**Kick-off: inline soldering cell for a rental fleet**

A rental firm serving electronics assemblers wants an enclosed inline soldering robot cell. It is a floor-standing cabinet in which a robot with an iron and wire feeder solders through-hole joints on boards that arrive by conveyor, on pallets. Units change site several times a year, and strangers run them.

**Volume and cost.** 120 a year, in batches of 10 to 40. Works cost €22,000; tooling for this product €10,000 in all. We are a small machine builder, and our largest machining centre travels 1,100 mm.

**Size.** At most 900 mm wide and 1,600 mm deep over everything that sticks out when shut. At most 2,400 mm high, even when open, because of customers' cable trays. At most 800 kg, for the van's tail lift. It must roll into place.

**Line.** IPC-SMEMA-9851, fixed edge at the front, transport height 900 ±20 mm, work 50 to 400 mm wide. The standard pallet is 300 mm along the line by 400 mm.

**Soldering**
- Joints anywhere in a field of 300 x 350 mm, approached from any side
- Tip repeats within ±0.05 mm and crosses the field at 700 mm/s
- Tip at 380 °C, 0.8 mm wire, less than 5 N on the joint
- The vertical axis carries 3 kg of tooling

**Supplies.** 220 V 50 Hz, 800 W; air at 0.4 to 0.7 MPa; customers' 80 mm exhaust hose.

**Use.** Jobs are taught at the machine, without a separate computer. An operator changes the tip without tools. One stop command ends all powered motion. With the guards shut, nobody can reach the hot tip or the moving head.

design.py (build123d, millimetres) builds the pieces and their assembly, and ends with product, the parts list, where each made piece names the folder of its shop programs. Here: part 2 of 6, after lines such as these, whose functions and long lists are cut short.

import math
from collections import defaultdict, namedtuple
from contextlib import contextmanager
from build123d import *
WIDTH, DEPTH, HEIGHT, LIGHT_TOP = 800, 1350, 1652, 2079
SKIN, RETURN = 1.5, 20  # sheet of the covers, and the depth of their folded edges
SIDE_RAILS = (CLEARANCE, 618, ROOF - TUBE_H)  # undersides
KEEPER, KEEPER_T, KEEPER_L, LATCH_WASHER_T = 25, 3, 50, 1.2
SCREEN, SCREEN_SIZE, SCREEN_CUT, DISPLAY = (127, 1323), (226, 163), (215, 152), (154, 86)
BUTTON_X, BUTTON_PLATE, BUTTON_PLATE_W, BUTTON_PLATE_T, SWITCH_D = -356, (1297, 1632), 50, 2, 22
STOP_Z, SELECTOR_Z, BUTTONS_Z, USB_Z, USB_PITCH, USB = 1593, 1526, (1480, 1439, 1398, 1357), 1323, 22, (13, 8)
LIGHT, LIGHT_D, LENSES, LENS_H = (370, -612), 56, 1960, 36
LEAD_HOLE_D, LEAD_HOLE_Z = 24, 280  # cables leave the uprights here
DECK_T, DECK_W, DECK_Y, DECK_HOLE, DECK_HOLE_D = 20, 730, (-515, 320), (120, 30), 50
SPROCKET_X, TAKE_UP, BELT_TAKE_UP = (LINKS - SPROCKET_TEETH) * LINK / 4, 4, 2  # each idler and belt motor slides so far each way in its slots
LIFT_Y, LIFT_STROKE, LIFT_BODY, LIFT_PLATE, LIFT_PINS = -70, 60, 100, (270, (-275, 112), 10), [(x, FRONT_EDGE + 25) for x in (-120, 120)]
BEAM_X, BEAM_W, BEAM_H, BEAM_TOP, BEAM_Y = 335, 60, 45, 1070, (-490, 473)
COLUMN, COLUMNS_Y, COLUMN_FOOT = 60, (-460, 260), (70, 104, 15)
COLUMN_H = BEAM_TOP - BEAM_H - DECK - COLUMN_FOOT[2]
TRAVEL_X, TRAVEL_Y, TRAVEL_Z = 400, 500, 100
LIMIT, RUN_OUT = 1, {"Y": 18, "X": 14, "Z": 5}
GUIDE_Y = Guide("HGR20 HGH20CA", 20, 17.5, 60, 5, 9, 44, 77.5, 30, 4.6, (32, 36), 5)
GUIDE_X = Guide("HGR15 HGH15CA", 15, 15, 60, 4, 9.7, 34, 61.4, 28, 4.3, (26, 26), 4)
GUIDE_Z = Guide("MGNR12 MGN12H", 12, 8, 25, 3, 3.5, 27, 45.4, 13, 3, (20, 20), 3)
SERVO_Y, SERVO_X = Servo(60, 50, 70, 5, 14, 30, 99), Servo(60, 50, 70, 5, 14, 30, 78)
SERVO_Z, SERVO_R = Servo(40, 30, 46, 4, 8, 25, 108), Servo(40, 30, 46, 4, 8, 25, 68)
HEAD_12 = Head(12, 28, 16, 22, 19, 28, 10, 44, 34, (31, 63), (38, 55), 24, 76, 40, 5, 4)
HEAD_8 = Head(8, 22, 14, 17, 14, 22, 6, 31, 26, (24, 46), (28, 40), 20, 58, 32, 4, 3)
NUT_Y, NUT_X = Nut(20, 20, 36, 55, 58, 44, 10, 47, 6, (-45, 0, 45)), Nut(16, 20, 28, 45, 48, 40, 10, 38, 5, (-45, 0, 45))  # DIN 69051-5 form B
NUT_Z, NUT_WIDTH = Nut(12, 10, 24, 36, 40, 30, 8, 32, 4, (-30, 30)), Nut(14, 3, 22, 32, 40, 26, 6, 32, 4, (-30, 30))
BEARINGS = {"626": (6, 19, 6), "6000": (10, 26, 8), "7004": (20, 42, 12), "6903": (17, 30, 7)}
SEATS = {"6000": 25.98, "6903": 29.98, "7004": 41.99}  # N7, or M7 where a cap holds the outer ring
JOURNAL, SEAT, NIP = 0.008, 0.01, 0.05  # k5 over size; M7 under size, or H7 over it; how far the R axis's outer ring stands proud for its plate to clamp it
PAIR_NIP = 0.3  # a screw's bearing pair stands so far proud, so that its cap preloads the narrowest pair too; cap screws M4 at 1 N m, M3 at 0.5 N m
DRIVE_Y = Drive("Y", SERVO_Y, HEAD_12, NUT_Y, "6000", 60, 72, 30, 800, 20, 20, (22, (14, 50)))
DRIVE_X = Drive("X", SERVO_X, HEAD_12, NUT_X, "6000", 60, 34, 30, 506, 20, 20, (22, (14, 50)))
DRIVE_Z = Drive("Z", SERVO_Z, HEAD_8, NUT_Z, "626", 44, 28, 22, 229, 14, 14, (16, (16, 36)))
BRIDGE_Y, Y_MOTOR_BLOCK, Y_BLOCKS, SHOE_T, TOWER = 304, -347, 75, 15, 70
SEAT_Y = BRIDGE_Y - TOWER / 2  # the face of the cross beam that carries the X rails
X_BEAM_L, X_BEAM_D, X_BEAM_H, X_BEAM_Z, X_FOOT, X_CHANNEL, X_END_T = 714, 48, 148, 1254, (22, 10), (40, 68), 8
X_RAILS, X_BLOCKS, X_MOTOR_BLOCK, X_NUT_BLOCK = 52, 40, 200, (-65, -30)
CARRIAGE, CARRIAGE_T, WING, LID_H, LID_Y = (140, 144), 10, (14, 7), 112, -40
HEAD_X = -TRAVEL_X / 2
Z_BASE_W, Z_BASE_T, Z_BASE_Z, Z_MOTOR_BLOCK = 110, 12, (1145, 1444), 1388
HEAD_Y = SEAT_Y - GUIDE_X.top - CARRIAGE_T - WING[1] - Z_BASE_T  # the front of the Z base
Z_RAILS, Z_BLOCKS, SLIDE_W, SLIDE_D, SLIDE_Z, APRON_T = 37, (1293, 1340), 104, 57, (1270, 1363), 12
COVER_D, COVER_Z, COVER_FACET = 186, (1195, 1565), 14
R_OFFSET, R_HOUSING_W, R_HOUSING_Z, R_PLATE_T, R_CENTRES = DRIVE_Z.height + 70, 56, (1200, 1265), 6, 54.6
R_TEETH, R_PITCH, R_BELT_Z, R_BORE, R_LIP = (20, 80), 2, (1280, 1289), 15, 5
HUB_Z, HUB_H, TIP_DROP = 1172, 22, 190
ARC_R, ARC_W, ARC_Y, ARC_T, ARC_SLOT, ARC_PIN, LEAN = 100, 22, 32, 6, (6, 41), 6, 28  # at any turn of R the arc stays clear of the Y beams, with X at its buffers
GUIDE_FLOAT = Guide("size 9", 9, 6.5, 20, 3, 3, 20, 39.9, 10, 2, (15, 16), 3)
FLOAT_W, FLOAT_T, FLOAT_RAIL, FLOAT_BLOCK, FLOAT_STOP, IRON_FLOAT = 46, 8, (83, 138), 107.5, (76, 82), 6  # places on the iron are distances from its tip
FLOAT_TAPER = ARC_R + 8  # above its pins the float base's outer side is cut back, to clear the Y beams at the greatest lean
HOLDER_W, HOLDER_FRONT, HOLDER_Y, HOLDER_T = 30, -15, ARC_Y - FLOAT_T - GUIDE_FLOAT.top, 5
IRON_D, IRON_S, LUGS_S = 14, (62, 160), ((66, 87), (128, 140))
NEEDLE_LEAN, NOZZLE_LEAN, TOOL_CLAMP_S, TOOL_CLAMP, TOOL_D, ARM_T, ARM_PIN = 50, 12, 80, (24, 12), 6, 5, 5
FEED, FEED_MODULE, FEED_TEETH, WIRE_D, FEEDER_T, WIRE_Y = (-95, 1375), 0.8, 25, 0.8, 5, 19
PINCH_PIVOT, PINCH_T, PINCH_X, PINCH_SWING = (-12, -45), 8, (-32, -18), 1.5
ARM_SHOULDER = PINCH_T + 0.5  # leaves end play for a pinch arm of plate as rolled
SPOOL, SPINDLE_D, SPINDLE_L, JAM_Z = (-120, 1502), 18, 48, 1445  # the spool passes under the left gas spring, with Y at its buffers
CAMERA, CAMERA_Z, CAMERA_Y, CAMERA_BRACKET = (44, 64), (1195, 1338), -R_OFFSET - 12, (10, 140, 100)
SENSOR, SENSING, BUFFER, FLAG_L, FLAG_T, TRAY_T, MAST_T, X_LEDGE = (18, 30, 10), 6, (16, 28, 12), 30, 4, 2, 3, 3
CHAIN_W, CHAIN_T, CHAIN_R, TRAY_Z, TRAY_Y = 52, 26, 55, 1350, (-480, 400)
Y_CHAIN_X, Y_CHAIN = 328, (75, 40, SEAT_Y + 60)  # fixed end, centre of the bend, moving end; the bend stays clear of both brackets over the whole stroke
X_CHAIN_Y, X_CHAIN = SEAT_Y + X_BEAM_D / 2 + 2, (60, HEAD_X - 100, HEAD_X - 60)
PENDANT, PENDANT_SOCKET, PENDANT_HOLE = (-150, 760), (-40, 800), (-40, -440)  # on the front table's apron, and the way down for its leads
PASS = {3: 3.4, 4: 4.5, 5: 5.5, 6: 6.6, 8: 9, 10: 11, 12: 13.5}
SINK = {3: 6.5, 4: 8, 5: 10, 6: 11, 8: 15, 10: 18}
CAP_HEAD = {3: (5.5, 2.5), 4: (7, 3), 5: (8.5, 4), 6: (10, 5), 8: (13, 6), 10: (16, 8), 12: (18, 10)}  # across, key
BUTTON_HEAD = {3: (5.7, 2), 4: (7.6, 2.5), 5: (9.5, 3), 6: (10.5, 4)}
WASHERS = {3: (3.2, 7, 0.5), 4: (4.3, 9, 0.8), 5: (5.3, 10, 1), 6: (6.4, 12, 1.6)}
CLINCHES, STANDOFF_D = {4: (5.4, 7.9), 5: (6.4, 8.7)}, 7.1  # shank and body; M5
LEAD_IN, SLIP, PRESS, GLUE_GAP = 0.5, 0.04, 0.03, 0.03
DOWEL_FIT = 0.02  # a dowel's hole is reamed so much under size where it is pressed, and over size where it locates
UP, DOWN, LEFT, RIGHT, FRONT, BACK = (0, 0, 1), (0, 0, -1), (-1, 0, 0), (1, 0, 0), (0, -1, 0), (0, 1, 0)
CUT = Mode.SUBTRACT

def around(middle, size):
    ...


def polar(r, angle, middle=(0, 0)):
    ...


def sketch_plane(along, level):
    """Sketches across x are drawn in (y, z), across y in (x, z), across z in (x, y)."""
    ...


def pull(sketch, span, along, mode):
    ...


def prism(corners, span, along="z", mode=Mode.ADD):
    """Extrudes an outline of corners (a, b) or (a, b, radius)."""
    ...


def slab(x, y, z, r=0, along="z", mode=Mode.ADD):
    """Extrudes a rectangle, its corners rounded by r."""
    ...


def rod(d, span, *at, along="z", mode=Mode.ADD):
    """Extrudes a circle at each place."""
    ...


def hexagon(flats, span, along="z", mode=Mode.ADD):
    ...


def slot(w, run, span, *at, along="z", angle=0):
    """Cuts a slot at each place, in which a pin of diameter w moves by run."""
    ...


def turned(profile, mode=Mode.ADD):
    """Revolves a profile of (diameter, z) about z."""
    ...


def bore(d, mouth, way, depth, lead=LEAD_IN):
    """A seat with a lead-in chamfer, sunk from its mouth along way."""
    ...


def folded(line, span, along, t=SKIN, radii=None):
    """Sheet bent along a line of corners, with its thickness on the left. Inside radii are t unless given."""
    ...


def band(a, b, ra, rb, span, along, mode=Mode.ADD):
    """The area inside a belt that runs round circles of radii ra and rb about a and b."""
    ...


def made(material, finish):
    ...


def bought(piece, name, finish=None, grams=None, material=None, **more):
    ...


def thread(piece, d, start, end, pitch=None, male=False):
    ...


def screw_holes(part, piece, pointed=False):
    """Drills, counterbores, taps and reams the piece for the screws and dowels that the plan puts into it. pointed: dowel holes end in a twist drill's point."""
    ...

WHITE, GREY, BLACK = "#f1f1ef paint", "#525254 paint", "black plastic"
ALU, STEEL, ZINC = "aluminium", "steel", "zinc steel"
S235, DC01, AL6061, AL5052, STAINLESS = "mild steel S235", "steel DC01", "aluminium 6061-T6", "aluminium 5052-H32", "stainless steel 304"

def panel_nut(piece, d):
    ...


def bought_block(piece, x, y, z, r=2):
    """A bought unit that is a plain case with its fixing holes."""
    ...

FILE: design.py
def make_touchscreen():
    with BuildPart() as p:
        slab(*SCREEN_SIZE, (0, 8), 4)
        chamfer(p.faces().sort_by(Axis.Z)[-1].edges(), 1.5)
        slab(SCREEN_CUT[0] - 1, SCREEN_CUT[1] - 1, (KEEPER_T - KEEPER - SKIN, 0), 2)
        slab(202, 135, (6, 8), mode=CUT)
        screw_holes(p, "Touchscreen")
    return p.part


def make_touchscreen_glass():
    with BuildPart() as p:
        slab(202, 135, (6, 7.5))
        slab(*DISPLAY, (6, 7.5), mode=CUT)
    return p.part


def make_touchscreen_display():
    return bought_block("Touchscreen display", *DISPLAY, (6, 7.5), 0)


# ================================================================ controls on the posts and in the rear sill
for part, finish, grams in (("Stop switch", BLACK, 60), ("Stop mushroom", "#e8202c plastic", 15), ("Stop legend", "#d9d84a plastic", 8)):
    bought(part, "emergency stop switch 22 mm, two contacts, with guard", finish, grams)
for part, finish, grams in (("Selector", ALU, 30), ("Selector knob", BLACK, 6)):
    bought(part, "mode selector switch 22 mm, run and teach, two channels", finish, grams)
for part, finish in (("Green button", "#86d6a4 plastic"), ("Yellow button", "#d0d078 plastic"), ("White button", "#e2e2e2 plastic")):
    bought(part, f"push button 22 mm, {part.split()[0].lower()}, 24 V", finish, 22)
bought("Switch nut", "panel nut M22 x 1", ZINC, 7)
bought("Usb socket", "USB panel socket, ribbed, press-in", "#505050 plastic", 5)
bought("Line socket", "panel socket 22 mm: 14 pin insert for SMEMA and pendant, or RJ45 insert", BLACK, 25)
bought("Mains inlet", "locking mains inlet connector 230 V 16 A, 22 mm fixing", BLACK, 30)
bought("Air inlet", "bulkhead push-in fitting for 8 mm hose", "#3c6fc4 plastic", 35)
for part, finish, grams in (("Stack light", "white plastic", 420), ("Green lens", "#2fcf48 plastic", 35), ("Yellow lens", "#d8d855 plastic", 35), ("Red lens", "#ee453e plastic", 35)):
    bought(part, "stack light 24 V 3 W, three tiers, on a pole", finish, grams)


def panel_fitting(piece, front, behind, hole=0):
    """What goes through a 22 mm panel hole: its front as a profile, and a threaded barrel behind."""
    with BuildPart() as p:
        turned([(hole, -behind), (SWITCH_D, -behind), (SWITCH_D, 0), *front])
    thread(piece, SWITCH_D, (0, 0, 0), (0, 0, -16), 1, True)
    return p.part


def make_stop_switch():
    return panel_fitting("Stop switch", [(52, 0), (52, 24), (46, 24), (46, 8), (0, 8)], 46)


def make_stop_mushroom():
    with BuildPart() as p:
        turned([(0, 8), (20, 8), (20, 22), (44, 24), (44, 34), (38, 38), (20, 40), (0, 40)])
    return p.part


def make_stop_legend():
    with BuildPart() as p:
        slab(52, 76, (-2, 0), 1)
        rod(SWITCH_D + 0.2, (-2, 0), mode=CUT)
    return p.part


def make_selector():
    return panel_fitting("Selector", [(30, 0), (30, 3), (26, 6), (0, 6)], 36)


def make_selector_knob():
    with BuildPart() as p:
        turned([(0, 6), (22, 6), (22, 14), (19, 16), (0, 16)])
    return p.part


def push_button(piece):
    return panel_fitting(piece, [(28, 0), (28, 1.5), (26, 2.5), (21, 2.5), (21, 1.5), (20, 1.5), (20, 3), (0, 3)], 34)


def make_green_button():
    return push_button("Green button")


def make_yellow_button():
    return push_button("Yellow button")


def make_white_button():
    return push_button("White button")


def make_line_socket():
    return panel_fitting("Line socket", [(28, 0), (28, 2), (22, 2), (22, 4), (17, 4), (17, -6), (0, -6)], 22)


def make_mains_inlet():
    return panel_fitting("Mains inlet", [(30, 0), (30, 3), (25, 3), (25, 12), (20, 12), (20, -6), (0, -6)], 24)


def make_air_inlet():
    return panel_fitting("Air inlet", [(27, 0), (27, 4), (15, 4), (15, 10), (8, 10)], 22, 8)


def make_switch_nut():
    return panel_nut("Switch nut", SWITCH_D)


def make_usb_socket():
    with BuildPart() as p:
        slab(*USB, (-14, 0), 1)
        slab(USB[0] + 1, USB[1] + 1, (0, 0.8), 1)
        slab(USB[0] - 2, USB[1] - 3, (-8, 0.8), mode=CUT)
    return p.part


def make_stack_light():
    lens, top = LENSES - HEIGHT, LIGHT_TOP - HEIGHT
    with BuildPart() as p:
        turned([(12, 0), (48, 0), (48, 4), (26, 4), (24, 12), (18, 22), (18, lens - 86), (26, lens - 80), (LIGHT_D - 6, lens - 77), (LIGHT_D, lens - 73), (LIGHT_D, lens),
                (44, lens), (44, lens + 3 * LENS_H), (LIGHT_D, lens + 3 * LENS_H), (LIGHT_D, top - 4), (LIGHT_D - 8, top), (0, top), (0, lens - 60), (12, lens - 60)])
        screw_holes(p, "Stack light")
    return p.part


def make_lens():
    with BuildPart() as p:
        turned([(44, 0), (LIGHT_D, 0), (LIGHT_D, LENS_H - 2), (LIGHT_D - 2, LENS_H), (44, LENS_H)])
    return p.part


# ================================================================ standard parts
def make_screw(size):
    d, length = map(int, size[1:].split("x"))
    (head, key), tip = CAP_HEAD[d], min(0.12 * d, 0.6)
    with BuildPart() as p:
        turned([(0, -length), (d - 2 * tip, -length), (d, tip - length), (d, 0), (head, 0), (head, 0.9 * d), (0.9 * head, d), (0, d)])
        hexagon(key, (0.45 * d, d), mode=CUT)
    return p.part


def make_button_screw(size):
    d, length = map(int, size[1:].split("x"))
    (head, key), tip = BUTTON_HEAD[d], min(0.12 * d, 0.6)
    with BuildPart() as p:
        turned([(0, -length), (d - 2 * tip, -length), (d, tip - length), (d, 0), (head, 0), (head, 0.08 * d), (0.85 * head, 0.3 * d), (1.3 * key, 0.55 * d), (0, 0.55 * d)])
        hexagon(key, (0.22 * d, d), mode=CUT)
    return p.part


def make_set_screw(size):
    d, length = map(int, size[1:].split("x"))
    with BuildPart() as p:
        turned([(0, -length), (0.76 * d, -length), (d, 0.12 * d - length), (d, 0), (0, 0)])
        hexagon(d / 2, (-d / 2, 0), mode=CUT)
    return p.part


def make_nut(size):
    d = int(size[1:])
    flats, h = {4: (7, 3.2), 5: (8, 4.7), 16: (24, 14.8)}[d]
    with BuildPart() as p:
        hexagon(flats, (0, h))
        turned([(d, 0), (flats, 0), (1.16 * flats, 0.1 * h), (1.16 * flats, 0.9 * h), (flats, h), (d, h)], Mode.INTERSECT)
    return p.part


def make_dowel(size):
    d, length = map(int, size.split("x"))
    with BuildPart() as p:
        turned([(0, 0), (0.8 * d, 0), (d, 0.1 * d), (d, length - 0.1 * d), (0.8 * d, length), (0, length)])
    return p.part


def make_clinch(size):
    d = int(size[1:])
    shank, body = CLINCHES[d]
    with BuildPart() as p:
        turned([(d, -0.9), (shank, -0.9), (shank, 0), (body, 0), (body, 2), (d, 2)])
    return p.part


def sleeve(inside, outside, length, start=0):
    with BuildPart() as p:
        turned([(inside, start), (outside, start), (outside, start + length), (inside, start + length)])
    return p.part


def make_standoff(size):
    d, length = map(int, size[1:].split("x"))
    return sleeve(d, STANDOFF_D, length)


def make_washer(size):
    return sleeve(*WASHERS[int(size[1:])])


STUD_HEAD, EARTH_LUG_T, EARTH_BARREL = 1, 0.8, 10
bought("Earth lug", "angled ring lug M4 with toothed lock washer", "tin", 1, "copper")
bought("Weld stud", "spot-weld stud M4 x 12 on a base 14 x 30", STEEL, material="steel")
bought("Nut M4", "ISO4032 M4")


def make_earth_lug():
    with BuildPart() as p:
        slab(8, (-4, EARTH_BARREL + 3), (0, EARTH_LUG_T), 2.5)
        rod(5, (0, 11), (0, EARTH_BARREL))
        rod(4.3, (0, EARTH_LUG_T), mode=CUT)
    return p.part


def make_weld_stud():
    with BuildPart() as p:
        slab(14, 30, (0, STUD_HEAD), 3)
        rod(4, (0, 12))
    thread("Weld stud", 4, (0, 0, 12), (0, 0, STUD_HEAD), male=True)
    return p.part


BEARINGS |= {"7001 pair": (HEAD_12.journal, HEAD_12.outer, HEAD_12.pair), "708 pair": (HEAD_8.journal, HEAD_8.outer, HEAD_8.pair)}
for size, (d, outer, width) in BEARINGS.items():
    for ring, share in (("Inner", 0.2), ("Outer", 0.5)):
        if size[0] == "7":
            fitting_as = "face to face" if "pair" in size else "matched for a light preload, back to back"
            bought(f"{ring} ring {size}", f"angular contact ball bearing {size}, sealed, {fitting_as}", STEEL, round(share * (outer**2 - d**2) * width / 162))
        else:
            bought(f"{ring} ring {size}", f"BEARING {size}")


def make_inner_ring(size):
    d, outer, width = BEARINGS[size]
    return sleeve(d, d + 0.32 * (outer - d), width)


def make_outer_ring(size):
    d, outer, width = BEARINGS[size]
    return sleeve(d + 0.32 * (outer - d) + 0.5, outer, width)


# ================================================================ what the three linear axes share
# A drive is drawn along z toward its motor, from the motor block's inner face, with y away from the mounting face.
def rail_for(guide, middle, travel, blocks, run_out):
    """The guide, and the span of rail that two blocks, blocks to each side of a carriage at middle, need."""
    reach = blocks + guide.block_l / 2 + run_out
    return guide, (middle + min(travel, 0) - reach, middle + max(travel, 0) + reach)


def motor(piece, name, grams):
    bought(piece, name, BLACK, grams)
    bought(piece + " shaft", name, STEEL, material="steel")


RAILS = {"Y": rail_for(GUIDE_Y, BRIDGE_Y, -TRAVEL_Y, Y_BLOCKS, RUN_OUT["Y"]), "X": rail_for(GUIDE_X, HEAD_X, TRAVEL_X, X_BLOCKS, RUN_OUT["X"]),
         "Z": rail_for(GUIDE_Z, sum(Z_BLOCKS) / 2, -TRAVEL_Z, (Z_BLOCKS[1] - Z_BLOCKS[0]) / 2, RUN_OUT["Z"]), "Float": (GUIDE_FLOAT, FLOAT_RAIL)}
DRIVES = {drive.axis: drive for drive in (DRIVE_Y, DRIVE_X, DRIVE_Z)}
for axis, watts, rail_grams, block_grams, motor_grams in (("Y", 400, 1680, 300, 1170), ("X", 200, 830, 180, 770), ("Z", 100, 135, 54, 720)):
    drive, (guide, span) = DRIVES[axis], RAILS[axis]
    bought(f"{axis} rail", f"linear guide rail {guide.name.split()[0]} x {span[1] - span[0]:g}", STEEL, rail_grams)
    bought(f"{axis} block", f"linear guide ball carriage {guide.name.split()[1]} with wipers", STEEL, block_grams)
    for part in ("screw", "nut"):
        bought(f"{axis} {part}", f"ball screw {drive.nut.screw} x {drive.nut.lead}, ends machined, with flanged nut", STEEL, material="hardened shaft steel")
    motor(f"{axis} motor", f"AC servo motor 220 V {watts} W with 17 bit encoder" + " and 24 V brake" * (axis == "Z"), motor_grams)
for head, torque in ((HEAD_12, 5), (HEAD_8, 2)):
    bought(f"Locknut {head.journal}", f"precision locknut M{head.journal} x 1 with locking pad", "blackened steel", material="steel")
    bought(f"Coupling {head.journal}", f"disc coupling {head.coupling} mm with clamp hubs, {torque} N m", ALU, material="aluminium")
bought("Buffer", "cellular polyurethane buffer 28 x 16 x 12 with steel sleeve", "#c8a23c plastic", 7)
for part, face in (("Top sensor", "top"), ("Front sensor", "front")):
    bought(part, f"inductive proximity sensor 24 V, {face} sensing, 5 mm on all metals, 18 x 30 x 10", "#b3261e plastic", 20)
bought("Junction box", "sensor junction box 24 V, six M8 sockets", BLACK, 60)


def rail_section(guide, play=0):
    w, h, groove = guide.w / 2 + play, guide.h, guide.w / 10
    side = [(w, -play), (w, 0.42 * h + play), (w - groove, 0.52 * h + play), (w - groove, 0.64 * h - play), (w, 0.76 * h - play), (w, h + play)]
    return side + [(-y, z) for y, z in reversed(side)]


def make_rail(axis):
    guide, span = RAILS[axis]
    with BuildPart() as p:
        prism(rail_section(guide), span[1] - span[0], "x")
        screw_holes(p, f"{axis} rail")
    return p.part


def make_block(axis):
    guide = RAILS[axis][0]
    with BuildPart() as p:
        slab(0.68 * guide.block_l, guide.block_w, (guide.skirt, guide.top))
        slab(guide.block_l, guide.block_w - 1, (guide.skirt, guide.top - 0.7))
        prism(rail_section(guide, 0.04), guide.block_l, "x", CUT)
        screw_holes(p, f"{axis} block")
    return p.part


def make_ball_screw(axis):
    drive = DRIVES[axis]
    head, d, (tail, _, width) = drive.head, drive.nut.screw, BEARINGS[drive.end_bearing]
    far, collar = -drive.span, min(d, head.journal + 4) - (d == 12)
    with BuildPart() as p:
        turned([(0, far - width - 2), (tail - 1, far - width - 2), (tail + JOURNAL, far - width - 1.5), (tail + JOURNAL, far), (tail + 3, far), (tail + 3, far + 2), (d, far + 2), (d, -10), (collar, -10), (collar, 0),
                (head.journal + JOURNAL, 0), (head.journal + JOURNAL, head.pair - 2), (head.journal, head.pair - 1), (head.journal, head.nut_end + 1),
                (head.tail, head.nut_end + 1), (head.tail, head.tail_end - 0.5), (head.tail - 1, head.tail_end), (0, head.tail_end)])
    thread(f"{axis} screw", head.journal, (0, 0, head.pair - 1), (0, 0, head.nut_end + 1), 1, True)
    return p.part


def nut_holes(nut):
    return [polar(nut.circle / 2, angle) for angle in (*nut.angles, *(180 + angle for angle in nut.angles))]


def flanged_nut(piece, nut):
    with BuildPart() as p:
        turned([(nut.screw + 0.1, nut.t - nut.length), (nut.d - 1.05, nut.t - nut.length), (nut.d - 0.05, nut.t - nut.length + 0.5), (nut.d - 0.05, 0), (nut.flange, 0), (nut.flange, nut.t), (nut.screw + 0.1, nut.t)])
        slab(nut.flange + 2, nut.flats, 2 * nut.length, mode=Mode.INTERSECT)
        screw_holes(p, piece)
    return p.part


def make_ball_nut(axis):
    return flanged_nut(f"{axis} nut", DRIVES[axis].nut)


def servo_holes(servo):
    return [polar(servo.circle / 2, 45 + 90 * k) for k in range(4)]


def servo_case(piece, servo):
    """Flange at z = 0, shaft toward -z, power and encoder sockets toward -y."""
    s, notch = servo.side / 2, servo.circle / 2**1.5 - CAP_HEAD[servo.m][0] / 2 - 0.7
    with BuildPart() as p:
        slab(servo.side, servo.side, (0, 6), 3)
        quarter = [(s, notch - 1), (s - 1, notch), (notch, notch, 3), (notch, s - 1), (notch - 1, s)]
        prism([(*polar(math.hypot(*c[:2]), math.degrees(math.atan2(c[1], c[0])) + 90 * k), *c[2:]) for k in range(4) for c in quarter], (6, servo.length))
        rod(servo.pilot - 0.03, (-3, 0))
        for z in (servo.length - 34, servo.length - 12):
            slab(16, (-s - 9, -s), around(z, 16), 2, "y")
        rod(servo.shaft + 0.1, (-3, 40), mode=CUT)
        screw_holes(p, piece)
    return p.part


def make_servo(axis):
    return servo_case(f"{axis} motor", SERVO_R if axis == "R" else DRIVES[axis].servo)


def motor_shaft(d, reach, inside):
    with BuildPart() as p:
        turned([(0, -reach), (d - 1, -reach), (d, 0.5 - reach), (d, inside), (0, inside)])
    return p.part


def make_servo_shaft(axis):
    servo = SERVO_R if axis == "R" else DRIVES[axis].servo
    return motor_shaft(servo.shaft, servo.reach, 39.9)


def make_locknut(journal):
    head = {"12": HEAD_12, "8": HEAD_8}[journal]
    with BuildPart() as p:
        rod(head.journal + 4, (head.pair, head.pair + 4))
        hexagon(head.nut_d - 2, (head.pair + 4, head.nut_end))
        rod(head.journal, (0, head.nut_end), mode=CUT)
    thread(f"Locknut {journal}", head.journal, (0, 0, head.pair), (0, 0, head.nut_end), 1)
    return p.part


CLAMP_SEAT, CLAMP_SLIT = 3, 1


def clamp_x(drive):
    """How far from the axis the coupling's two clamp screws cross its slits."""
    return drive.servo.shaft / 2 + 3.5


def make_coupling(journal):
    drive = {"12": DRIVE_Y, "8": DRIVE_Z}[journal]
    head, d, (z0, z1), middle = drive.head, drive.head.coupling, drive.head.coupling_z, drive.head.tail_end + 1
    clamps = [(clamp_x(drive), z) for z in head.clamps]
    with BuildPart() as p:
        turned([(head.tail + 0.02, z0), (d, z0), (d, middle - 1), (d - 3, middle - 1), (d - 3, middle + 2), (d, middle + 2), (d, z1),
                (drive.servo.shaft + 0.02, z1), (drive.servo.shaft + 0.02, middle), (head.tail + 0.02, middle)])
        for hole, span in ((SINK[3], (CLAMP_SEAT, d)), (PASS[3], (0, d)), (3, (-d, 0))):
            rod(hole, span, *clamps, along="y", mode=CUT)
        slab((0, d), CLAMP_SLIT, (z0, z1), mode=CUT)
    for x, z in clamps:
        thread(f"Coupling {journal}", 3, (x, -CLAMP_SLIT / 2, z), (x, -math.sqrt(d * d / 4 - x * x), z))
    return p.part


def motor_block(part, drive):
    """Holds the screw's bearing pair at one end and the motor's pilot at the other, with the coupling between."""
    head = drive.head
    slab(drive.width, (-drive.height, drive.top), (PAIR_NIP, head.length))
    bore(head.outer - SEAT, (0, 0, PAIR_NIP), UP, head.pair - PAIR_NIP)
    rod(head.shoulder, (0, head.length), mode=CUT)
    bore(drive.servo.pilot, (0, 0, head.length), DOWN, head.length - head.pair - 5)
    rod(head.access, (0, drive.top), (clamp_x(drive) - 3, sum(head.clamps) / 2), along="y", mode=CUT)
    screw_holes(part, f"{drive.axis} motor block")


def end_block(part, drive):
    """The outer ring slides in it as the screw warms."""
    d, outer, width = BEARINGS[drive.end_bearing]
    slab(drive.width, (-drive.height, drive.end_top), (-drive.end_t, 0))
    bore(outer + SEAT, (0, 0, 0), DOWN, width + 1)
    rod(outer - 6, (-drive.end_t, 0), mode=CUT)
    screw_holes(part, f"{drive.axis} end block")


@made(AL6061, "#8d4a9c paint")
def make_y_motor_block():
    with BuildPart() as p:
        motor_block(p, DRIVE_Y)
    return p.part


@made(AL6061, ALU)
def make_x_motor_block():
    with BuildPart() as p:
        motor_block(p, DRIVE_X)
    return p.part


@made(AL6061, ALU)
def make_z_motor_block():
    with BuildPart() as p:
        motor_block(p, DRIVE_Z)
    return p.part


@made(AL6061, ALU)
def make_y_end_block():
    with BuildPart() as p:
        end_block(p, DRIVE_Y)
    return p.part


@made(AL6061, ALU)
def make_x_end_block():
    with BuildPart() as p:
        end_block(p, DRIVE_X)
    return p.part


@made(AL6061, ALU)
def make_z_end_block():
    with BuildPart() as p:
        end_block(p, DRIVE_Z)
    return p.part


def bearing_cap(part, piece, head):
    slab(head.cap, head.cap, (-head.cap_t, 0), 4)
    rod(head.shoulder + 1, (-head.cap_t, 0), mode=CUT)
    screw_holes(part, piece)


@made(S235, ZINC)
def make_large_cap():
    with BuildPart() as p:
        bearing_cap(p, "Large cap", HEAD_12)
    return p.part


@made(S235, ZINC)
def make_small_cap():
    with BuildPart() as p:
        bearing_cap(p, "Small cap", HEAD_8)
    return p.part


def make_buffer():
    return bought_block("Buffer", *BUFFER[:2], (0, BUFFER[2]))


def make_top_sensor():
    return bought_block("Top sensor", *SENSOR[:2], (0, SENSOR[2]), 1)


def make_front_sensor():
    return bought_block("Front sensor", *SENSOR[:2], (0, SENSOR[2]), 1)


def make_junction_box():
    return bought_block("Junction box", 30, 70, (0, 18))

# ================================================================ deck and Y axis
@made(S235, "#d5dde4 paint")
def make_deck():
    with BuildPart() as p:
        slab(DECK_W, DECK_Y, (-DECK_T, 0), 8)
        rod(DECK_HOLE_D, (-DECK_T, 0), DECK_HOLE, mode=CUT)
        rod(LEAD_HOLE_D, (-DECK_T, 0), PENDANT_HOLE, mode=CUT)
        slab(LIFT_WINDOW[0], around(LIFT_Y, LIFT_WINDOW[1]), (-DECK_T, 0), 5, mode=CUT)
        screw_holes(p, "Deck", pointed=True)
    return p.part


@made(S235, "#7b818b paint")
def make_column():
    """Its corners are relieved at the foot."""
    side, relief = COLUMN / 2, 10
    with BuildPart() as p:
        slab(COLUMN, COLUMN, (0, COLUMN_H))
        for x in (-1, 1):
            for y in (-1, 1):
                prism([(x * (side - relief), 0), (x * (side - relief), 60, 8), (x * (side + 1), 60), (x * (side + 1), 0)], (y * (side - relief), y * side), "y", CUT)
        screw_holes(p, "Column", pointed=True)
    return p.part


@made(S235, "#7b818b paint")
def make_column_foot():
    with BuildPart() as p:
        slab(*COLUMN_FOOT[:2], (0, COLUMN_FOOT[2]), 6)
        screw_holes(p, "Column foot")
    return p.part


def y_beam(part, piece):
    """The rail is pushed against the ridge on top."""
    slab(BEAM_W, BEAM_Y, (-BEAM_H, 0))
    slab((GUIDE_Y.w / 2, BEAM_W / 2), RAILS["Y"][1], (0, 3))
    screw_holes(part, piece)


@made(S235, "#7b818b paint")
def make_drive_beam():
    with BuildPart() as p:
        y_beam(p, "Drive beam")
    return p.part


@made(S235, "#7b818b paint")
def make_guide_beam():
    with BuildPart() as p:
        y_beam(p, "Guide beam")
    return p.part


SADDLE_Z = BEAM_TOP + GUIDE_Y.top
SADDLE_H = X_BEAM_Z - X_BEAM_H / 2 - SADDLE_Z


@made(AL6061, ALU)
def make_saddle():
    half, tower = Y_BLOCKS + GUIDE_Y.block_l / 2, TOWER / 2
    with BuildPart() as p:
        prism([(-half, 0), (half, 0), (half, SHOE_T), (tower, SHOE_T), (tower, SADDLE_H), (-tower, SADDLE_H), (-tower, SHOE_T), (-half, SHOE_T)], BEAM_W, "x")
        bore(NUT_Y.d, (0, -tower, DRIVE_Y.height - GUIDE_Y.top), BACK, TOWER)
        screw_holes(p, "Saddle")
    return p.part


@made(S235, ZINC)
def make_y_flag():
    with BuildPart() as p:
        slab((0, FLAG_T), FLAG_L, (-28, 12), 2, "x")
        screw_holes(p, "Y flag")
    return p.part


# ================================================================ X axis
def x_beam_section(front=0):
    """The extrusion in (y, z): a channel for the screw between two hollow rail seats, and a foot at the back."""
    h, (deep, wide) = X_BEAM_H / 2, X_CHANNEL
    outside = [(front, -h), (X_BEAM_D + X_FOOT[0], -h), (X_BEAM_D + X_FOOT[0], X_FOOT[1] - h), (X_BEAM_D, X_FOOT[1] - h), (X_BEAM_D, h), (front, h),
               (front, wide / 2), (deep, wide / 2), (deep, -wide / 2), (front, -wide / 2)]
    return outside, [[(12, side * 41), (36, side * 41), (36, side * 67), (12, side * 67)] for side in (-1, 1)]


X_SENSORS = (HEAD_X + X_NUT_BLOCK[0] - NUT_X.t - LIMIT, HEAD_X + X_NUT_BLOCK[0] + 17, HEAD_X + TRAVEL_X + X_NUT_BLOCK[1] + LIMIT)


@made("aluminium 6063-T6", ALU)
def make_cross_beam():
    outside, hollows = x_beam_section()
    sockets = X_MOTOR_BLOCK + HEAD_12.length + SERVO_X.length - 23
    with BuildPart() as p:
        prism(outside, X_BEAM_L, "x")
        for hollow in hollows:
            prism(hollow, X_BEAM_L, "x", CUT)
        slab(X_BEAM_L, (-X_LEDGE, 0), (-X_BEAM_H / 2, -X_RAILS - GUIDE_X.w / 2))
        slab((sockets - 24, sockets + 22), (X_CHANNEL[0], X_BEAM_D), 24, 6, "y", CUT)
        rod(8, (X_CHANNEL[0], X_BEAM_D), *[(x, -26) for x in X_SENSORS], along="y", mode=CUT)
        screw_holes(p, "Cross beam")
    return p.part


@made(AL6061, ALU)
def make_beam_end():
    with BuildPart() as p:
        slab(X_END_T, (LID_Y, X_BEAM_D), X_BEAM_H, 3, "x")
        screw_holes(p, "Beam end")
    return p.part


@made(AL5052, "#dcdcda paint")
def make_beam_lid():
    with BuildPart() as p:
        slab(X_BEAM_L + 2 * X_END_T, (-TRAY_T, 0), LID_H, 2, "y")
        screw_holes(p, "Beam lid")
    return p.part


@made(AL6061, ALU)
def make_carriage():
    """Its two wings come out above and below the lid."""
    with BuildPart() as p:
        slab(CARRIAGE[0], (-CARRIAGE_T - WING[1], 0), CARRIAGE[1])
        slab(CARRIAGE[0], (-CARRIAGE_T - WING[1], -CARRIAGE_T), CARRIAGE[1] - 2 * WING[0], mode=CUT)
        screw_holes(p, "Carriage")
    return p.part


X_SCREW_Y = X_CHANNEL[0] - DRIVE_X.height


@made(AL6061, ALU)
def make_nut_block():
    """Its back passes the sensors on the channel's floor."""
    length = X_NUT_BLOCK[1] - X_NUT_BLOCK[0]
    with BuildPart() as p:
        slab((0, length), (-GUIDE_X.top - X_SCREW_Y, DRIVE_X.height - SENSOR[2] - 1.5), 54)
        bore(NUT_X.d, (0, 0, 0), RIGHT, length)
        screw_holes(p, "Nut block")
    return p.part


# ================================================================ cable chains
for axis in "YX":
    for part in ("chain", "moving chain"):
        bought(f"{axis} {part}", f"cable drag chain {CHAIN_W} x {CHAIN_T}, R{CHAIN_R}, {axis} axis, with strain-relief end brackets", "#2b2b2d plastic", material="PA6")


def make_drag_chain(axis, moves=False):
    """About the centre of its bend, both runs toward +x: two side bands with a crossbar at each link."""
    fixed, bend, moving = {"Y": Y_CHAIN, "X": X_CHAIN}[axis]
    lower, upper = fixed - bend, moving - bend

    def hairpin(r, t, width, more, mode):
        prism([(lower + more, -r - t), (lower + more, -r + t), (t - r, t - r, r - t), (t - r, r - t, r - t), (upper + more, r - t), (upper + more, r + t), (-r - t, r + t, r + t), (-r - t, -r - t, r + t)], width, "y", mode)

    with BuildPart() as p:
        hairpin(CHAIN_R, CHAIN_T / 2, CHAIN_W, 0, Mode.ADD)
        hairpin(CHAIN_R, CHAIN_T / 2 - 2.5, CHAIN_W - 6, 1, CUT)
        gaps = [(x, 0, side * CHAIN_R) for side, run in ((-1, lower), (1, upper)) for x in range(14, int(run) - 30, 28)]
        if gaps:
            with Locations(*gaps):
                Box(12, CHAIN_W - 6, CHAIN_T + 2, mode=CUT)
        with Locations(*[Rot(0, angle, 0) * Pos(0, 0, CHAIN_R) for angle in range(-15, -180, -30)]):
            Box(12, CHAIN_W - 6, CHAIN_T + 2, mode=CUT)
        for run, z in ((lower, -CHAIN_R), (upper, CHAIN_R)):
            slab((run - 22, run), CHAIN_W - 6, (z, z + CHAIN_T), mode=CUT)
        run = (-2 * CHAIN_R, 0) if axis == "Y" else (0, 2 * CHAIN_R)
        slab((0, max(lower, upper)), CHAIN_W, run, mode=Mode.INTERSECT if moves == (axis == "X") else CUT)
        screw_holes(p, f"{axis} moving chain" if moves else f"{axis} chain")
    return p.part


TRAY_X, TRAY_SCREWS = Y_CHAIN_X + CHAIN_W / 2 + 6, [(338, y) for y in (-420, -30, 360)]


@made(DC01, ZINC)
def make_chain_tray():
    """Hangs under the top right rail, about the back of its web."""
    h = SIDE_RAILS[2] - TRAY_Z
    with BuildPart() as p:
        folded([(-CHAIN_W - 9, -TRAY_T), (0, -TRAY_T), (0, h), (-35, h)], TRAY_Y, "y", TRAY_T)
        for y in ((-400, -60), (0, 340)):
            slab((-TRAY_T, 0), y, (35, h - 35), 15, "x", CUT)
        rod(16, (-TRAY_T, 0), *[(x - TRAY_X, y) for x, y in TRAY_SCREWS], mode=CUT)
        screw_holes(p, "Chain tray")
    return p.part


BEAM_ROOF, MAST_X = X_BEAM_Z + X_BEAM_H / 2, Y_CHAIN_X - CHAIN_W / 2 - 6


@made(DC01, ZINC)
def make_chain_mast():
    """Stands on the cross beam and carries the moving end of the Y chain."""
    h, end = TRAY_Z + 2 * CHAIN_R - BEAM_ROOF, Y_CHAIN[2] - SEAT_Y
    with BuildPart() as p:
        folded([(-30, 0), (0, 0), (0, h - MAST_T), (CHAIN_W + 6, h - MAST_T)], (15, end + 10), "y", MAST_T)
        screw_holes(p, "Chain mast")
    return p.part


@made(DC01, ZINC)
def make_chain_bracket():
    """Reaches from the head over the cross beam, under the moving end of the X chain."""
    with BuildPart() as p:
        folded([(X_CHAIN_Y + CHAIN_W / 2 - HEAD_Y - Z_BASE_T - FEEDER_T, 0), (0, 0), (0, -38)], (X_CHAIN[2] - HEAD_X - 22, -22), "x", TRAY_T)
        screw_holes(p, "Chain bracket")
    return p.part


# ================================================================ Z axis
def above(z, span):
    return tuple(level - z for level in span)


Z_LEAD_HOLE = 1336


@made(AL6061, ALU)
def make_z_base():
    z = X_BEAM_Z
    w, ear, (low, high), h = Z_BASE_W / 2, CARRIAGE[0] / 2, above(z, Z_BASE_Z), CARRIAGE[1] / 2
    side = [(w, low), (w, -h, 6), (ear, -h, 2), (ear, h, 2), (w, h, 6), (w, high)]
    with BuildPart() as p:
        prism(side + [(-c[0], *c[1:]) for c in reversed(side)], (0, Z_BASE_T), "y")
        rod(12, (0, Z_BASE_T), (0, Z_LEAD_HOLE - z), along="y", mode=CUT)
        screw_holes(p, "Z base")
    return p.part


@made(AL6061, ALU)
def make_z_slide():
    """Houses the ball nut; its apron carries the R housing."""
    h = SLIDE_Z[1] - SLIDE_Z[0]
    with BuildPart() as p:
        slab(SLIDE_W, (-SLIDE_D, -GUIDE_Z.top), (0, h))
        slab(SLIDE_W, (-SLIDE_D, APRON_T - SLIDE_D), (R_HOUSING_Z[0] - SLIDE_Z[0], 0))
        bore(NUT_Z.d, (0, -DRIVE_Z.height, h), DOWN, h)
        screw_holes(p, "Z slide")
    return p.part


def cover_line():
    w, f = Z_BASE_W / 2 + SKIN, COVER_FACET
    return [(-w, Z_BASE_T), (-w, f - COVER_D), (f - w, -COVER_D), (w - f, -COVER_D), (w, f - COVER_D), (w, Z_BASE_T)]


@made(AL5052, "#aab0d0 paint")
def make_head_cover():
    with BuildPart() as p:
        folded(cover_line(), (0, COVER_Z[1] - COVER_Z[0]), "z")
        slab(2 * Z_BASE_W, (-1, Z_BASE_T), (0, X_BEAM_Z + CARRIAGE[1] / 2 + 8 - COVER_Z[0]), mode=CUT)
        screw_holes(p, "Head cover")
    return p.part


@made(AL5052, "#aab0d0 paint")
def make_head_cap():
    with BuildPart() as p:
        prism([(x, y, 2 * SKIN) for x, y in cover_line()], (0, SKIN))
    return p.part


GUARD_HOLES = {20: (0, -R_OFFSET), 16: (-43, -R_OFFSET - R_CENTRES), 12: (44, -R_OFFSET)}  # iron lead and hose, motor cables, sensor lead


@made(AL5052, ALU)
def make_belt_guard():
    """Keeps the cable loop off the R belt, and holds the lines in its grommets."""
    with BuildPart() as p:
        folded([(-R_OFFSET - R_CENTRES - 16, 0), (-SLIDE_D, 0), (-SLIDE_D, 30)], SLIDE_W + 4, "x")
        for d, place in GUARD_HOLES.items():
            rod(d, (0, SKIN), place, mode=CUT)
        screw_holes(p, "Belt guard")
    return p.part


@made(AL6061, ALU)
def make_camera_bracket():
    """About its rear edge, which is dowelled to the Z base's right ear."""
    t, reach, h = CAMERA_BRACKET
    with BuildPart() as p:
        slab(t, (-reach, 0), h)
        screw_holes(p, "Camera bracket")
    return p.part


bought("Camera", "alignment camera 24 V 4 W with lens", "#d2d2d0 paint", 380)
bought("Ring light", "alignment camera 24 V 4 W with lens", BLACK, 60)


LENS_THREAD = (27, 4)


def make_camera():
    (d, deep), x = LENS_THREAD, CAMERA[0] / 2
    with BuildPart() as p:
        slab((0, CAMERA[0]), CAMERA[1], (0, CAMERA_Z[1] - CAMERA_Z[0]), 4)
        rod(d, (0, deep + 1), (x, 0), mode=CUT)
        screw_holes(p, "Camera")
    thread("Camera", d, (x, 0, 0), (x, 0, deep + 1), 0.5)
    return p.part


def make_ring_light():
    d, deep = LENS_THREAD
    with BuildPart() as p:
        turned([(22, deep), (d, deep), (d, 0), (40, 0), (40, -3), (56, -3), (56, -14), (30, -14), (22, -6)])
    thread("Ring light", d, (0, 0, 0), (0, 0, deep), 0.5, True)
    return p.part


# ================================================================ R axis
R_BACK, R_H = R_OFFSET - SLIDE_D, R_HOUSING_Z[1] - R_HOUSING_Z[0]
R_D, R_OUTER, R_WIDTH = BEARINGS["7004"]
R_SPACER = R_H - R_LIP - 2 * R_WIDTH
R_NUT_Z = R_BELT_Z[1] + 2
R_RADII = [teeth * R_PITCH / math.tau - 0.25 for teeth in R_TEETH]


@made(AL6061, ALU)
def make_r_housing():
    with BuildPart() as p:
        slab(R_HOUSING_W, (-R_HOUSING_W / 2, R_BACK), (0, R_H - NIP))
        bore(SEATS["7004"], (0, 0, R_H - NIP), DOWN, R_H - NIP - R_LIP)
        rod(R_OUTER - 6, (0, R_H), mode=CUT)
        screw_holes(p, "R housing")
    return p.part


@made(AL6061, ALU)
def make_r_plate():
    """Holds the upper bearing down, and carries the motor in slots that tension the belt."""
    with BuildPart() as p:
        slab(R_HOUSING_W, (-R_CENTRES - 27, R_BACK - 2), (0, R_PLATE_T), 4)
        rod(R_OUTER - 6, (0, R_PLATE_T), mode=CUT)
        slot(SERVO_R.pilot + 0.2, 2 * BELT_TAKE_UP, (0, R_PLATE_T), (0, -R_CENTRES), angle=90)
        slot(PASS[SERVO_R.m], 2 * BELT_TAKE_UP, (0, R_PLATE_T), *[(x, y - R_CENTRES) for x, y in servo_holes(SERVO_R)], angle=90)
        screw_holes(p, "R plate")
    return p.part


R_COLLAR, R_THREAD = (HUB_H, R_HOUSING_Z[0] + R_LIP - HUB_Z), (R_NUT_Z - HUB_Z - 4, R_NUT_Z - HUB_Z + 8)
R_JOURNAL = (R_COLLAR[1], R_HOUSING_Z[1] - HUB_Z)


def r_shaft_profile(journal):
    (low, high), top = R_JOURNAL, R_THREAD[1]
    return [(R_BORE, 0), (R_D - 1, 0), (R_D, LEAD_IN), (R_D, R_COLLAR[0]), (26, R_COLLAR[0]), (26, low), (journal, low), (journal, high), (R_D, high + 1), (R_D, top - 0.8), (R_D - 1.6, top), (R_BORE, top)]


@made("alloy steel 42CrMo4", "blackened steel")
def make_r_shaft():
    """Hollow, for the iron's lead and the fume hose."""
    top = R_THREAD[1]
    with BuildPart() as p:
        turned(r_shaft_profile(R_D + JOURNAL))
    thread("R shaft", R_D, (0, 0, top), (0, 0, R_THREAD[0]), 1, True)
    return p.part


@made(AL6061, ALU)
def make_inner_spacer():
    with BuildPart() as p:
        turned([(R_D + 0.2, 0), (25, 0), (25, R_SPACER), (R_D + 0.2, R_SPACER)])
    return p.part


@made(AL6061, ALU)
def make_outer_spacer():
    with BuildPart() as p:
        turned([(R_OUTER - 6, 0), (R_OUTER - 0.2, 0), (R_OUTER - 0.2, R_SPACER), (R_OUTER - 6, R_SPACER)])
    return p.part


motor("R motor", "AC servo motor 220 V 50 W with 17 bit multi-turn absolute encoder, battery backed", 330)
bought("R motor pulley", "timing pulley 2GT, 20 teeth, bore 8", ALU, material="aluminium")
bought("R pulley", "timing pulley 2GT, 80 teeth, bore 20", ALU, material="aluminium")
bought("R belt", "timing belt 2GT 216 x 9", "black rubber", 6, "rubber")
bought("R locknut", "self-locking bearing locknut M20 x 1", STEEL, 19)


def toothed(r, teeth, groove, span):
    """A pulley's or sprocket's rim."""
    with BuildSketch(Plane.XY.offset(span[0])) as sketch:
        Circle(r)
        with PolarLocations(r - groove / 4, teeth, 180 / teeth):
            Circle(groove / 2, mode=CUT)
    pull(sketch, span, "z", Mode.ADD)


def pulley(piece, r, teeth, groove, bore_d, hub_d, hub, width, nose=None):
    """Hub from z = 0, then the teeth between two flanges. A nose on the hub bears on an inner ring."""
    with BuildPart() as p:
        rod(nose or hub_d, (0, 2))
        rod(hub_d, (2, hub - 1))
        toothed(r, teeth, groove, (hub, hub + width))
        rod(2 * r + 3, (hub - 1, hub))
        rod(2 * r + 3, (hub + width, hub + width + 1))
        rod(bore_d + 0.02, (0, hub + width + 1), mode=CUT)
        screw_holes(p, piece)
    return p.part


def make_r_motor_pulley():
    return pulley("R motor pulley", R_RADII[0], R_TEETH[0], 1.1, SERVO_R.shaft, 16, R_BELT_Z[0] - 1 - R_HOUSING_Z[1] - R_PLATE_T, 11)


def make_r_pulley():
    return pulley("R pulley", R_RADII[1], R_TEETH[1], 1.1, R_D, 32, R_BELT_Z[0] - 1 - R_HOUSING_Z[1], 11, 27)


def belt(centres, ra, rb, t, width):
    with BuildPart() as p:
        band((0, 0), (centres, 0), ra + t, rb + t, width, "z")
        band((0, 0), (centres, 0), ra, rb, width, "z", CUT)
    return p.part


def make_r_belt():
    return belt(R_CENTRES, R_RADII[1], R_RADII[0], 0.8, R_BELT_Z[1] - R_BELT_Z[0])


def make_r_locknut():
    with BuildPart() as p:
        turned([(R_D, 0), (26, 0), (32, 2), (32, 6), (R_D, 6)])
        with PolarLocations(16, 4):
            Box(4, 4, 20, mode=CUT)
    thread("R locknut", R_D, (0, 0, 0), (0, 0, 6), 1)
    return p.part


# ================================================================ iron
HUB_W, HUB_FRONT, HUB_SLIT, HUB_SCREW = 36, -28, 1.5, (-19, HUB_H / 2)


@made(AL6061, ALU)
def make_hub():
    with BuildPart() as p:
        slab(HUB_W, (HUB_FRONT, ARC_Y), (0, HUB_H))
        bore(R_D, (0, 0, HUB_H), DOWN, HUB_H)
        screw_holes(p, "Hub")
        rod(5, HUB_W, HUB_SCREW, along="x", mode=CUT)
        rod(PASS[5], (0, HUB_W / 2), HUB_SCREW, along="x", mode=CUT)
        slab(HUB_SLIT, (HUB_FRONT, 0), (0, HUB_H), mode=CUT)
    thread("Hub", 5, (-HUB_SLIT / 2, *HUB_SCREW), (-HUB_W / 2, *HUB_SCREW))
    return p.part


@made(DC01, ZINC)
def make_r_flag():
    """About the hub's side; it passes under the home sensor, and clear of the motor."""
    top = R_HOUSING_Z[0] - HUB_Z - 1.5
    with BuildPart() as p:
        folded([(14.5, top), (0, top), (0, 2)], 14, "y", TRAY_T)
        screw_holes(p, "R flag")
    return p.part


def arc_band(r, width, first, last, span, mode=Mode.ADD):
    """A round-ended band about the tip, between two leans from the vertical toward -x."""
    with BuildSketch(sketch_plane("y", span[0])) as sketch:
        SlotArc(Edge.make_circle(r, start_angle=90 + first, end_angle=90 + last), width)
    pull(sketch, span, "y", mode)


@made(AL6061, ALU)
def make_arc_bracket():
    """Drawn about the tip. Two pins of the float base run in its slot, so that the iron's lean changes without moving the tip."""
    w = HUB_W / 2
    with BuildPart() as p:
        arc_band(ARC_R, ARC_W, -4, ARC_SLOT[1], (0, ARC_T))
        prism([(-w, ARC_R), (w, ARC_R), (w, TIP_DROP + HUB_H, 3), (-w, TIP_DROP + HUB_H, 3)], (0, ARC_T), "y")
        arc_band(ARC_R, ARC_PIN + SLIP, *ARC_SLOT, (0, ARC_T), CUT)
        screw_holes(p, "Arc bracket")
    return p.part


# Iron, needle and nozzle float together on a ball guide. Their weight and the spring press the tip down with 3.5 to 4.5 N.
SPRING_AT, SPRING_OD, SPRING_WIRE, SPRING_FREE, SPRING_FITTED = (10.5, 10.5), 6, 0.4, 19, 16
EAR_S, STOP_Y = (LUGS_S[1][1] + SPRING_FITTED, LUGS_S[1][1] + SPRING_FITTED + 6), 10
EAR_RELIEF = 2  # the ear's thread begins so far down, to take the plain neck of the spring's guide screw
bought("Float rail", f"miniature linear guide rail {GUIDE_FLOAT.name} x {FLOAT_RAIL[1] - FLOAT_RAIL[0]}, tapped from below", STEEL, 21)
bought("Float block", f"miniature linear guide ball carriage {GUIDE_FLOAT.name}, long, light preload, without seals", STEEL, 26)


@made(AL6061, ALU)
def make_float_base():
    """About the tip. Its foot stops the holder both ways, and its ear seats the spring."""
    (low, high), front, foot, ear = FLOAT_STOP, ARC_Y - FLOAT_T, STOP_Y + 0.5, IRON_D / 2 + 0.5
    with BuildPart() as p:
        prism([(foot, low), (ARC_Y, low), (ARC_Y, EAR_S[1]), (ear, EAR_S[1]), (ear, EAR_S[0]), (front, EAR_S[0]), (front, high), (foot, high)], FLOAT_W, "x")
        prism([(-FLOAT_W / 2, FLOAT_TAPER), (0, EAR_S[1]), (-FLOAT_W / 2, EAR_S[1])], (0, ARC_Y), "y", CUT)
        rod(PASS[3], (EAR_S[1] - EAR_RELIEF, EAR_S[1]), SPRING_AT, mode=CUT)
        screw_holes(p, "Float base")
    return p.part


@made(AL6061, ALU)
def make_iron_holder():
    """About the tip. Two lugs hold the iron; the float base's foot stands in the groove across its back."""
    ((bottom, low), (high, top)), groove, web = LUGS_S, (FLOAT_STOP[0] - IRON_FLOAT, FLOAT_STOP[1]), HOLDER_Y - HOLDER_T
    with BuildPart() as p:
        prism([(HOLDER_FRONT, bottom), (HOLDER_Y, bottom), (HOLDER_Y, top), (HOLDER_FRONT, top), (HOLDER_FRONT, high), (web, high), (web, low), (HOLDER_FRONT, low)], HOLDER_W, "x")
        slab(HOLDER_W, (STOP_Y, HOLDER_Y), groove, mode=CUT)
        bore(IRON_D + DOWEL_FIT, (0, 0, top), DOWN, top - bottom)
        rod(PASS[3], (top - 10.5, top), SPRING_AT, mode=CUT)
        screw_holes(p, "Iron holder")
    return p.part


@made("stainless steel 304", "stainless steel")
def make_iron_spring():
    with BuildPart() as p:
        turned([(SPRING_OD - 2 * SPRING_WIRE, 0), (SPRING_OD, 0), (SPRING_OD, SPRING_FITTED), (SPRING_OD - 2 * SPRING_WIRE, SPRING_FITTED)])
    return p.part


bought("Iron", "induction soldering heater 200 W, 36 V 400 kHz, with thermocouple", "stainless steel", 95, "stainless steel 304")
bought("Tip", "soldering tip for the induction heater, iron plated, 2 mm tinned point", "tin", 9, "copper")
bought("Needle", "solder wire needle for 0.8 wire, with tube fitting", "stainless steel", 10, "stainless steel 304")
bought("Thumb screw", "knurled thumb screw DIN 653 M4 x 12", STEEL, 7)
TIP_D, TIP_COLLAR, TIP_L, SLEEVE_S, SLEEVE_THREAD = 5.6, (30, 34), 50, (17, 60), 50


def make_iron():
    d = IRON_D - 0.02
    with BuildPart() as p:
        turned([(TIP_D + 0.1, TIP_COLLAR[1]), (7.6, TIP_COLLAR[1]), (7.6, SLEEVE_THREAD + 2), (12, SLEEVE_THREAD + 2), (12, IRON_S[0]), (d - 1, IRON_S[0]), (d, IRON_S[0] + 0.5),
                (d, IRON_S[1] - 1), (d - 2, IRON_S[1]), (0, IRON_S[1]), (0, TIP_L + 0.5), (TIP_D + 0.1, TIP_L + 0.5)])
    thread("Iron", 12, (0, 0, SLEEVE_THREAD + 2), (0, 0, IRON_S[0]), 1, True)
    return p.part


def make_tip():
    with BuildPart() as p:
        turned([(0, 0), (1.2, 0), (2, 0.8), (4.6, 13), (TIP_D, 14), (TIP_D, TIP_COLLAR[0]), (7.6, TIP_COLLAR[0]), (7.6, TIP_COLLAR[1]), (TIP_D, TIP_COLLAR[1]), (TIP_D, TIP_L - 0.4), (TIP_D - 0.8, TIP_L), (0, TIP_L)])
    return p.part


def make_thumb_screw():
    with BuildPart() as p:
        turned([(0, -12), (3.2, -12), (4, -11.6), (4, 0), (16, 0), (16, 3.5), (0, 3.5)])
    thread("Thumb screw", 4, (0, 0, 0), (0, 0, -12), male=True)
    return p.part


@made("stainless steel 303", "stainless steel")
def make_sleeve_nut():
    """Draws the tip's collar against the heater."""
    low, high = SLEEVE_S
    with BuildPart() as p:
        turned([(5.8, low), (8, low), (10, low + 3), (10, 38), (15, 40), (16, 40.5), (16, high - 0.5), (15, high), (12, high), (12, SLEEVE_THREAD), (11, SLEEVE_THREAD),
                (11, SLEEVE_THREAD - 3), (7.8, SLEEVE_THREAD - 3), (7.8, TIP_COLLAR[0]), (5.8, TIP_COLLAR[0])])
    thread("Sleeve nut", 12, (0, 0, high), (0, 0, SLEEVE_THREAD), 1)
    return p.part


@made(AL6061, ALU)
def make_tool_arm():
    """Carries needle and fume nozzle, whose clamps run in its slot on two pins each and so stay aimed at the tip.
    It comes off its dowels by the thumb screw for a change of tip, and goes back as it was set."""
    with BuildPart() as p:
        arc_band(TOOL_CLAMP_S, 15, -NEEDLE_LEAN - 10, LEAN + 8, (-ARM_T, 0))
        arc_band(TOOL_CLAMP_S, ARM_PIN + SLIP, -NEEDLE_LEAN - 10, 0, (-ARM_T, 0), CUT)
        screw_holes(p, "Tool arm")
    return p.part


@made(AL6061, ALU)
def make_tool_clamp():
    with BuildPart() as p:
        slab(TOOL_CLAMP[0], (HOLDER_FRONT, 6), TOOL_CLAMP[1])
        rod(TOOL_D + 0.03, TOOL_CLAMP[1], mode=CUT)
        screw_holes(p, "Tool clamp")
    return p.part


# At 10 kPa the 8 x 6 hose draws 47 l/min, which is 0.7 m/s at the joint.
TOOL_TOP, NOZZLE_S, NOZZLE_WALL, HOSE_D = 100, 10, 0.5, 8


def make_needle():
    d = TOOL_D - 0.02
    with BuildPart() as p:
        turned([(1.1, 4), (1.8, 4), (1.8, 28), (4, 32), (4, 56), (d, 60), (d, TOOL_TOP), (4, TOOL_TOP), (4, TOOL_TOP - 8), (1.1, TOOL_TOP - 8)])
    return p.part


@made(STAINLESS, "stainless steel")
def make_fume_nozzle():
    """A tube whose mouth stands close to the joint; the hose is pushed over its top."""
    with BuildPart() as p:
        turned([(TOOL_D - 2 * NOZZLE_WALL, NOZZLE_S), (TOOL_D, NOZZLE_S), (TOOL_D, TOOL_TOP), (TOOL_D - 2 * NOZZLE_WALL, TOOL_TOP)])
    return p.part


# ================================================================ wire feeder
FEED_CENTRES, FEED_BORE, FEED_HUB = FEED_MODULE * FEED_TEETH, 5, 12
ROLLER_D, ROLLER_Z, GEAR_Z = FEED_CENTRES - 0.2, (WIRE_Y - 4, WIRE_Y + 5), (WIRE_Y - 10, WIRE_Y - 5)  # the knurls bite wire of 0.5 to 1.2
GUIDE_Z0, GUIDE_H, GUIDE_FRONT, NOZZLE_D = 20, 16, WIRE_Y + 6, 4
GUIDE_MID = GUIDE_Z0 + GUIDE_H / 2
NOZZLE_Z, NOZZLE_THROAT = (9, GUIDE_MID), 10
PINCH_WIRE, PINCH_OD, PINCH_FREE, PINCH_FITTED = 0.8, 6, 21, 16  # 14 N at the spring, 23 N on the wire


@made(AL6061, "#8a7563 paint")
def make_feeder_plate():
    """About the nip of the feed wheels."""
    with BuildPart() as p:
        prism([(-45, -54, 15), (0, -54, 4), (18, -38, 4), (33, -38, 4), (33, 25, 4), (73, 25, 4), (73, 61, 4), (20, 61, 4), (20, 95, 10), (-5, 155, 15), (-45, 155, 15)], (0, FEEDER_T), "y")
        rod(22.4, (0, FEEDER_T), (FEED_CENTRES / 2, 0), along="y", mode=CUT)
        screw_holes(p, "Feeder plate")
    return p.part


@made(AL6061, ALU)
def make_pinch_arm():
    """About the nip. Its spring presses the wheel on the wire, and a thumb on its top opens it for threading."""
    (left, right), (x, z), nose = PINCH_X, PINCH_PIVOT, 6 - FEED_CENTRES / 2
    with BuildPart() as p:
        prism([(x + 7, z - 7, 6), (x + 7, z + 7, 6), (right - 1, z + 7, 2), (right - 1, -7, 2), (nose, -7, 6), (nose, 7, 6), (right, 7, 2), (right, 48, 4), (left, 48, 4), (left, z - 7, 14)], (-PINCH_T, 0), "y")
        rod(FEED_BORE, (-PINCH_T, 0), PINCH_PIVOT, along="y", mode=CUT)
        rod(4.5, PINCH_X, (-PINCH_T / 2, GUIDE_MID), along="x", mode=CUT)
        screw_holes(p, "Pinch arm")
    return p.part


@made("stainless steel 304", "stainless steel")
def make_pinch_spring():
    with BuildPart() as p:
        turned([(PINCH_OD - 2 * PINCH_WIRE, 0), (PINCH_OD, 0), (PINCH_OD, PINCH_FITTED), (PINCH_OD - 2 * PINCH_WIRE, PINCH_FITTED)])
    return p.part


def feed_roller(start):
    """Knurled for the wire, and on the hub for the gear. A shoulder keeps the gear's teeth clear of the other roller."""
    turned([(FEED_BORE, start), (FEED_HUB - 0.4, start), (FEED_HUB + PRESS, start + 0.5), (FEED_HUB + PRESS, GEAR_Z[1]), (FEED_HUB + 3, GEAR_Z[1]), (FEED_HUB + 3, ROLLER_Z[0]),
            (ROLLER_D, ROLLER_Z[0]), (ROLLER_D, ROLLER_Z[1]), (FEED_BORE, ROLLER_Z[1])])


@made("stainless steel 303", "stainless steel")
def make_feed_wheel():
    with BuildPart() as p:
        feed_roller(1)
        screw_holes(p, "Feed wheel")
    return p.part


@made("stainless steel 303", "stainless steel")
def make_pinch_wheel():
    with BuildPart() as p:
        feed_roller(PINCH_T)
    return p.part


FEED_BACKLASH = 0.08

@made("brass C360", "brass")
def make_feed_gear():
    pitch = FEED_CENTRES / 2
    base, root, tip = pitch * math.cos(math.radians(20)), pitch - 1.25 * FEED_MODULE, pitch + FEED_MODULE

    def half_tooth(r):
        involute = lambda a: math.tan(a) - a
        return math.degrees((math.pi * FEED_MODULE / 2 - FEED_BACKLASH) / (2 * pitch) + involute(math.radians(20)) - involute(math.acos(min(base / r, 1))))

    with BuildPart() as p:
        with BuildSketch():
            with BuildLine():
                for k in range(FEED_TEETH):
                    middle, following = 360 * k / FEED_TEETH, 360 * (k + 1) / FEED_TEETH
                    rising, falling = ([polar(r, middle + side * half_tooth(r)) for r in (root, pitch - 0.2, tip)] for side in (-1, 1))
                    ThreePointArc(*rising)
                    Line(rising[2], falling[2])
                    ThreePointArc(*falling[::-1])
                    Line(falling[0], polar(root, following - half_tooth(root)))
            make_face()
            Circle(FEED_HUB / 2, mode=CUT)
        extrude(amount=GEAR_Z[1] - GEAR_Z[0])
    return p.part


@made(AL6061, ALU)
def make_wire_guide():
    with BuildPart() as p:
        slab(-2 * PINCH_X[1], (-GUIDE_FRONT, 0), GUIDE_H)
        rod(NOZZLE_D, GUIDE_H, (0, -WIRE_Y), mode=CUT)
        screw_holes(p, "Wire guide")
    return p.part


@made("brass C360", "brass")
def make_wire_nozzle():
    low, high = NOZZLE_Z
    with BuildPart() as p:
        turned([(1.5, low), (2.6, low), (NOZZLE_D - SLIP, low + 4), (NOZZLE_D - SLIP, high - 0.3), (NOZZLE_D - 0.6, high), (2, high), (2, high - NOZZLE_THROAT), (1.5, high - NOZZLE_THROAT - 0.1)])
    return p.part


@made(AL6061, ALU)
def make_spool_spindle():
    with BuildPart() as p:
        turned([(0, 0), (28, 0), (28, 2), (SPINDLE_D, 2), (SPINDLE_D, SPINDLE_L - 0.5), (SPINDLE_D - 1, SPINDLE_L), (0, SPINDLE_L)])
        screw_holes(p, "Spool spindle")
    return p.part


motor("Feed motor", "stepper motor NEMA 17, 24 V 1.5 A, 0.28 N m", 220)
bought("Wheel pin", "precision shoulder screw 5 x 16, M4 x 5", STEEL, 5)
bought("Arm pin", f"precision shoulder screw 5 x {ARM_SHOULDER}, M4 x 5", STEEL, 4)
bought("Jam sensor", "wire run-out and jam sensor 24 V, slotted disc", BLACK, 40)
bought("Spool", "spool of solder wire 0.8, 500 g", "#8fbf3a plastic", 540)
bought("Spool knob", "knurled thumb screw M6 x 10, head 28", BLACK, 12)
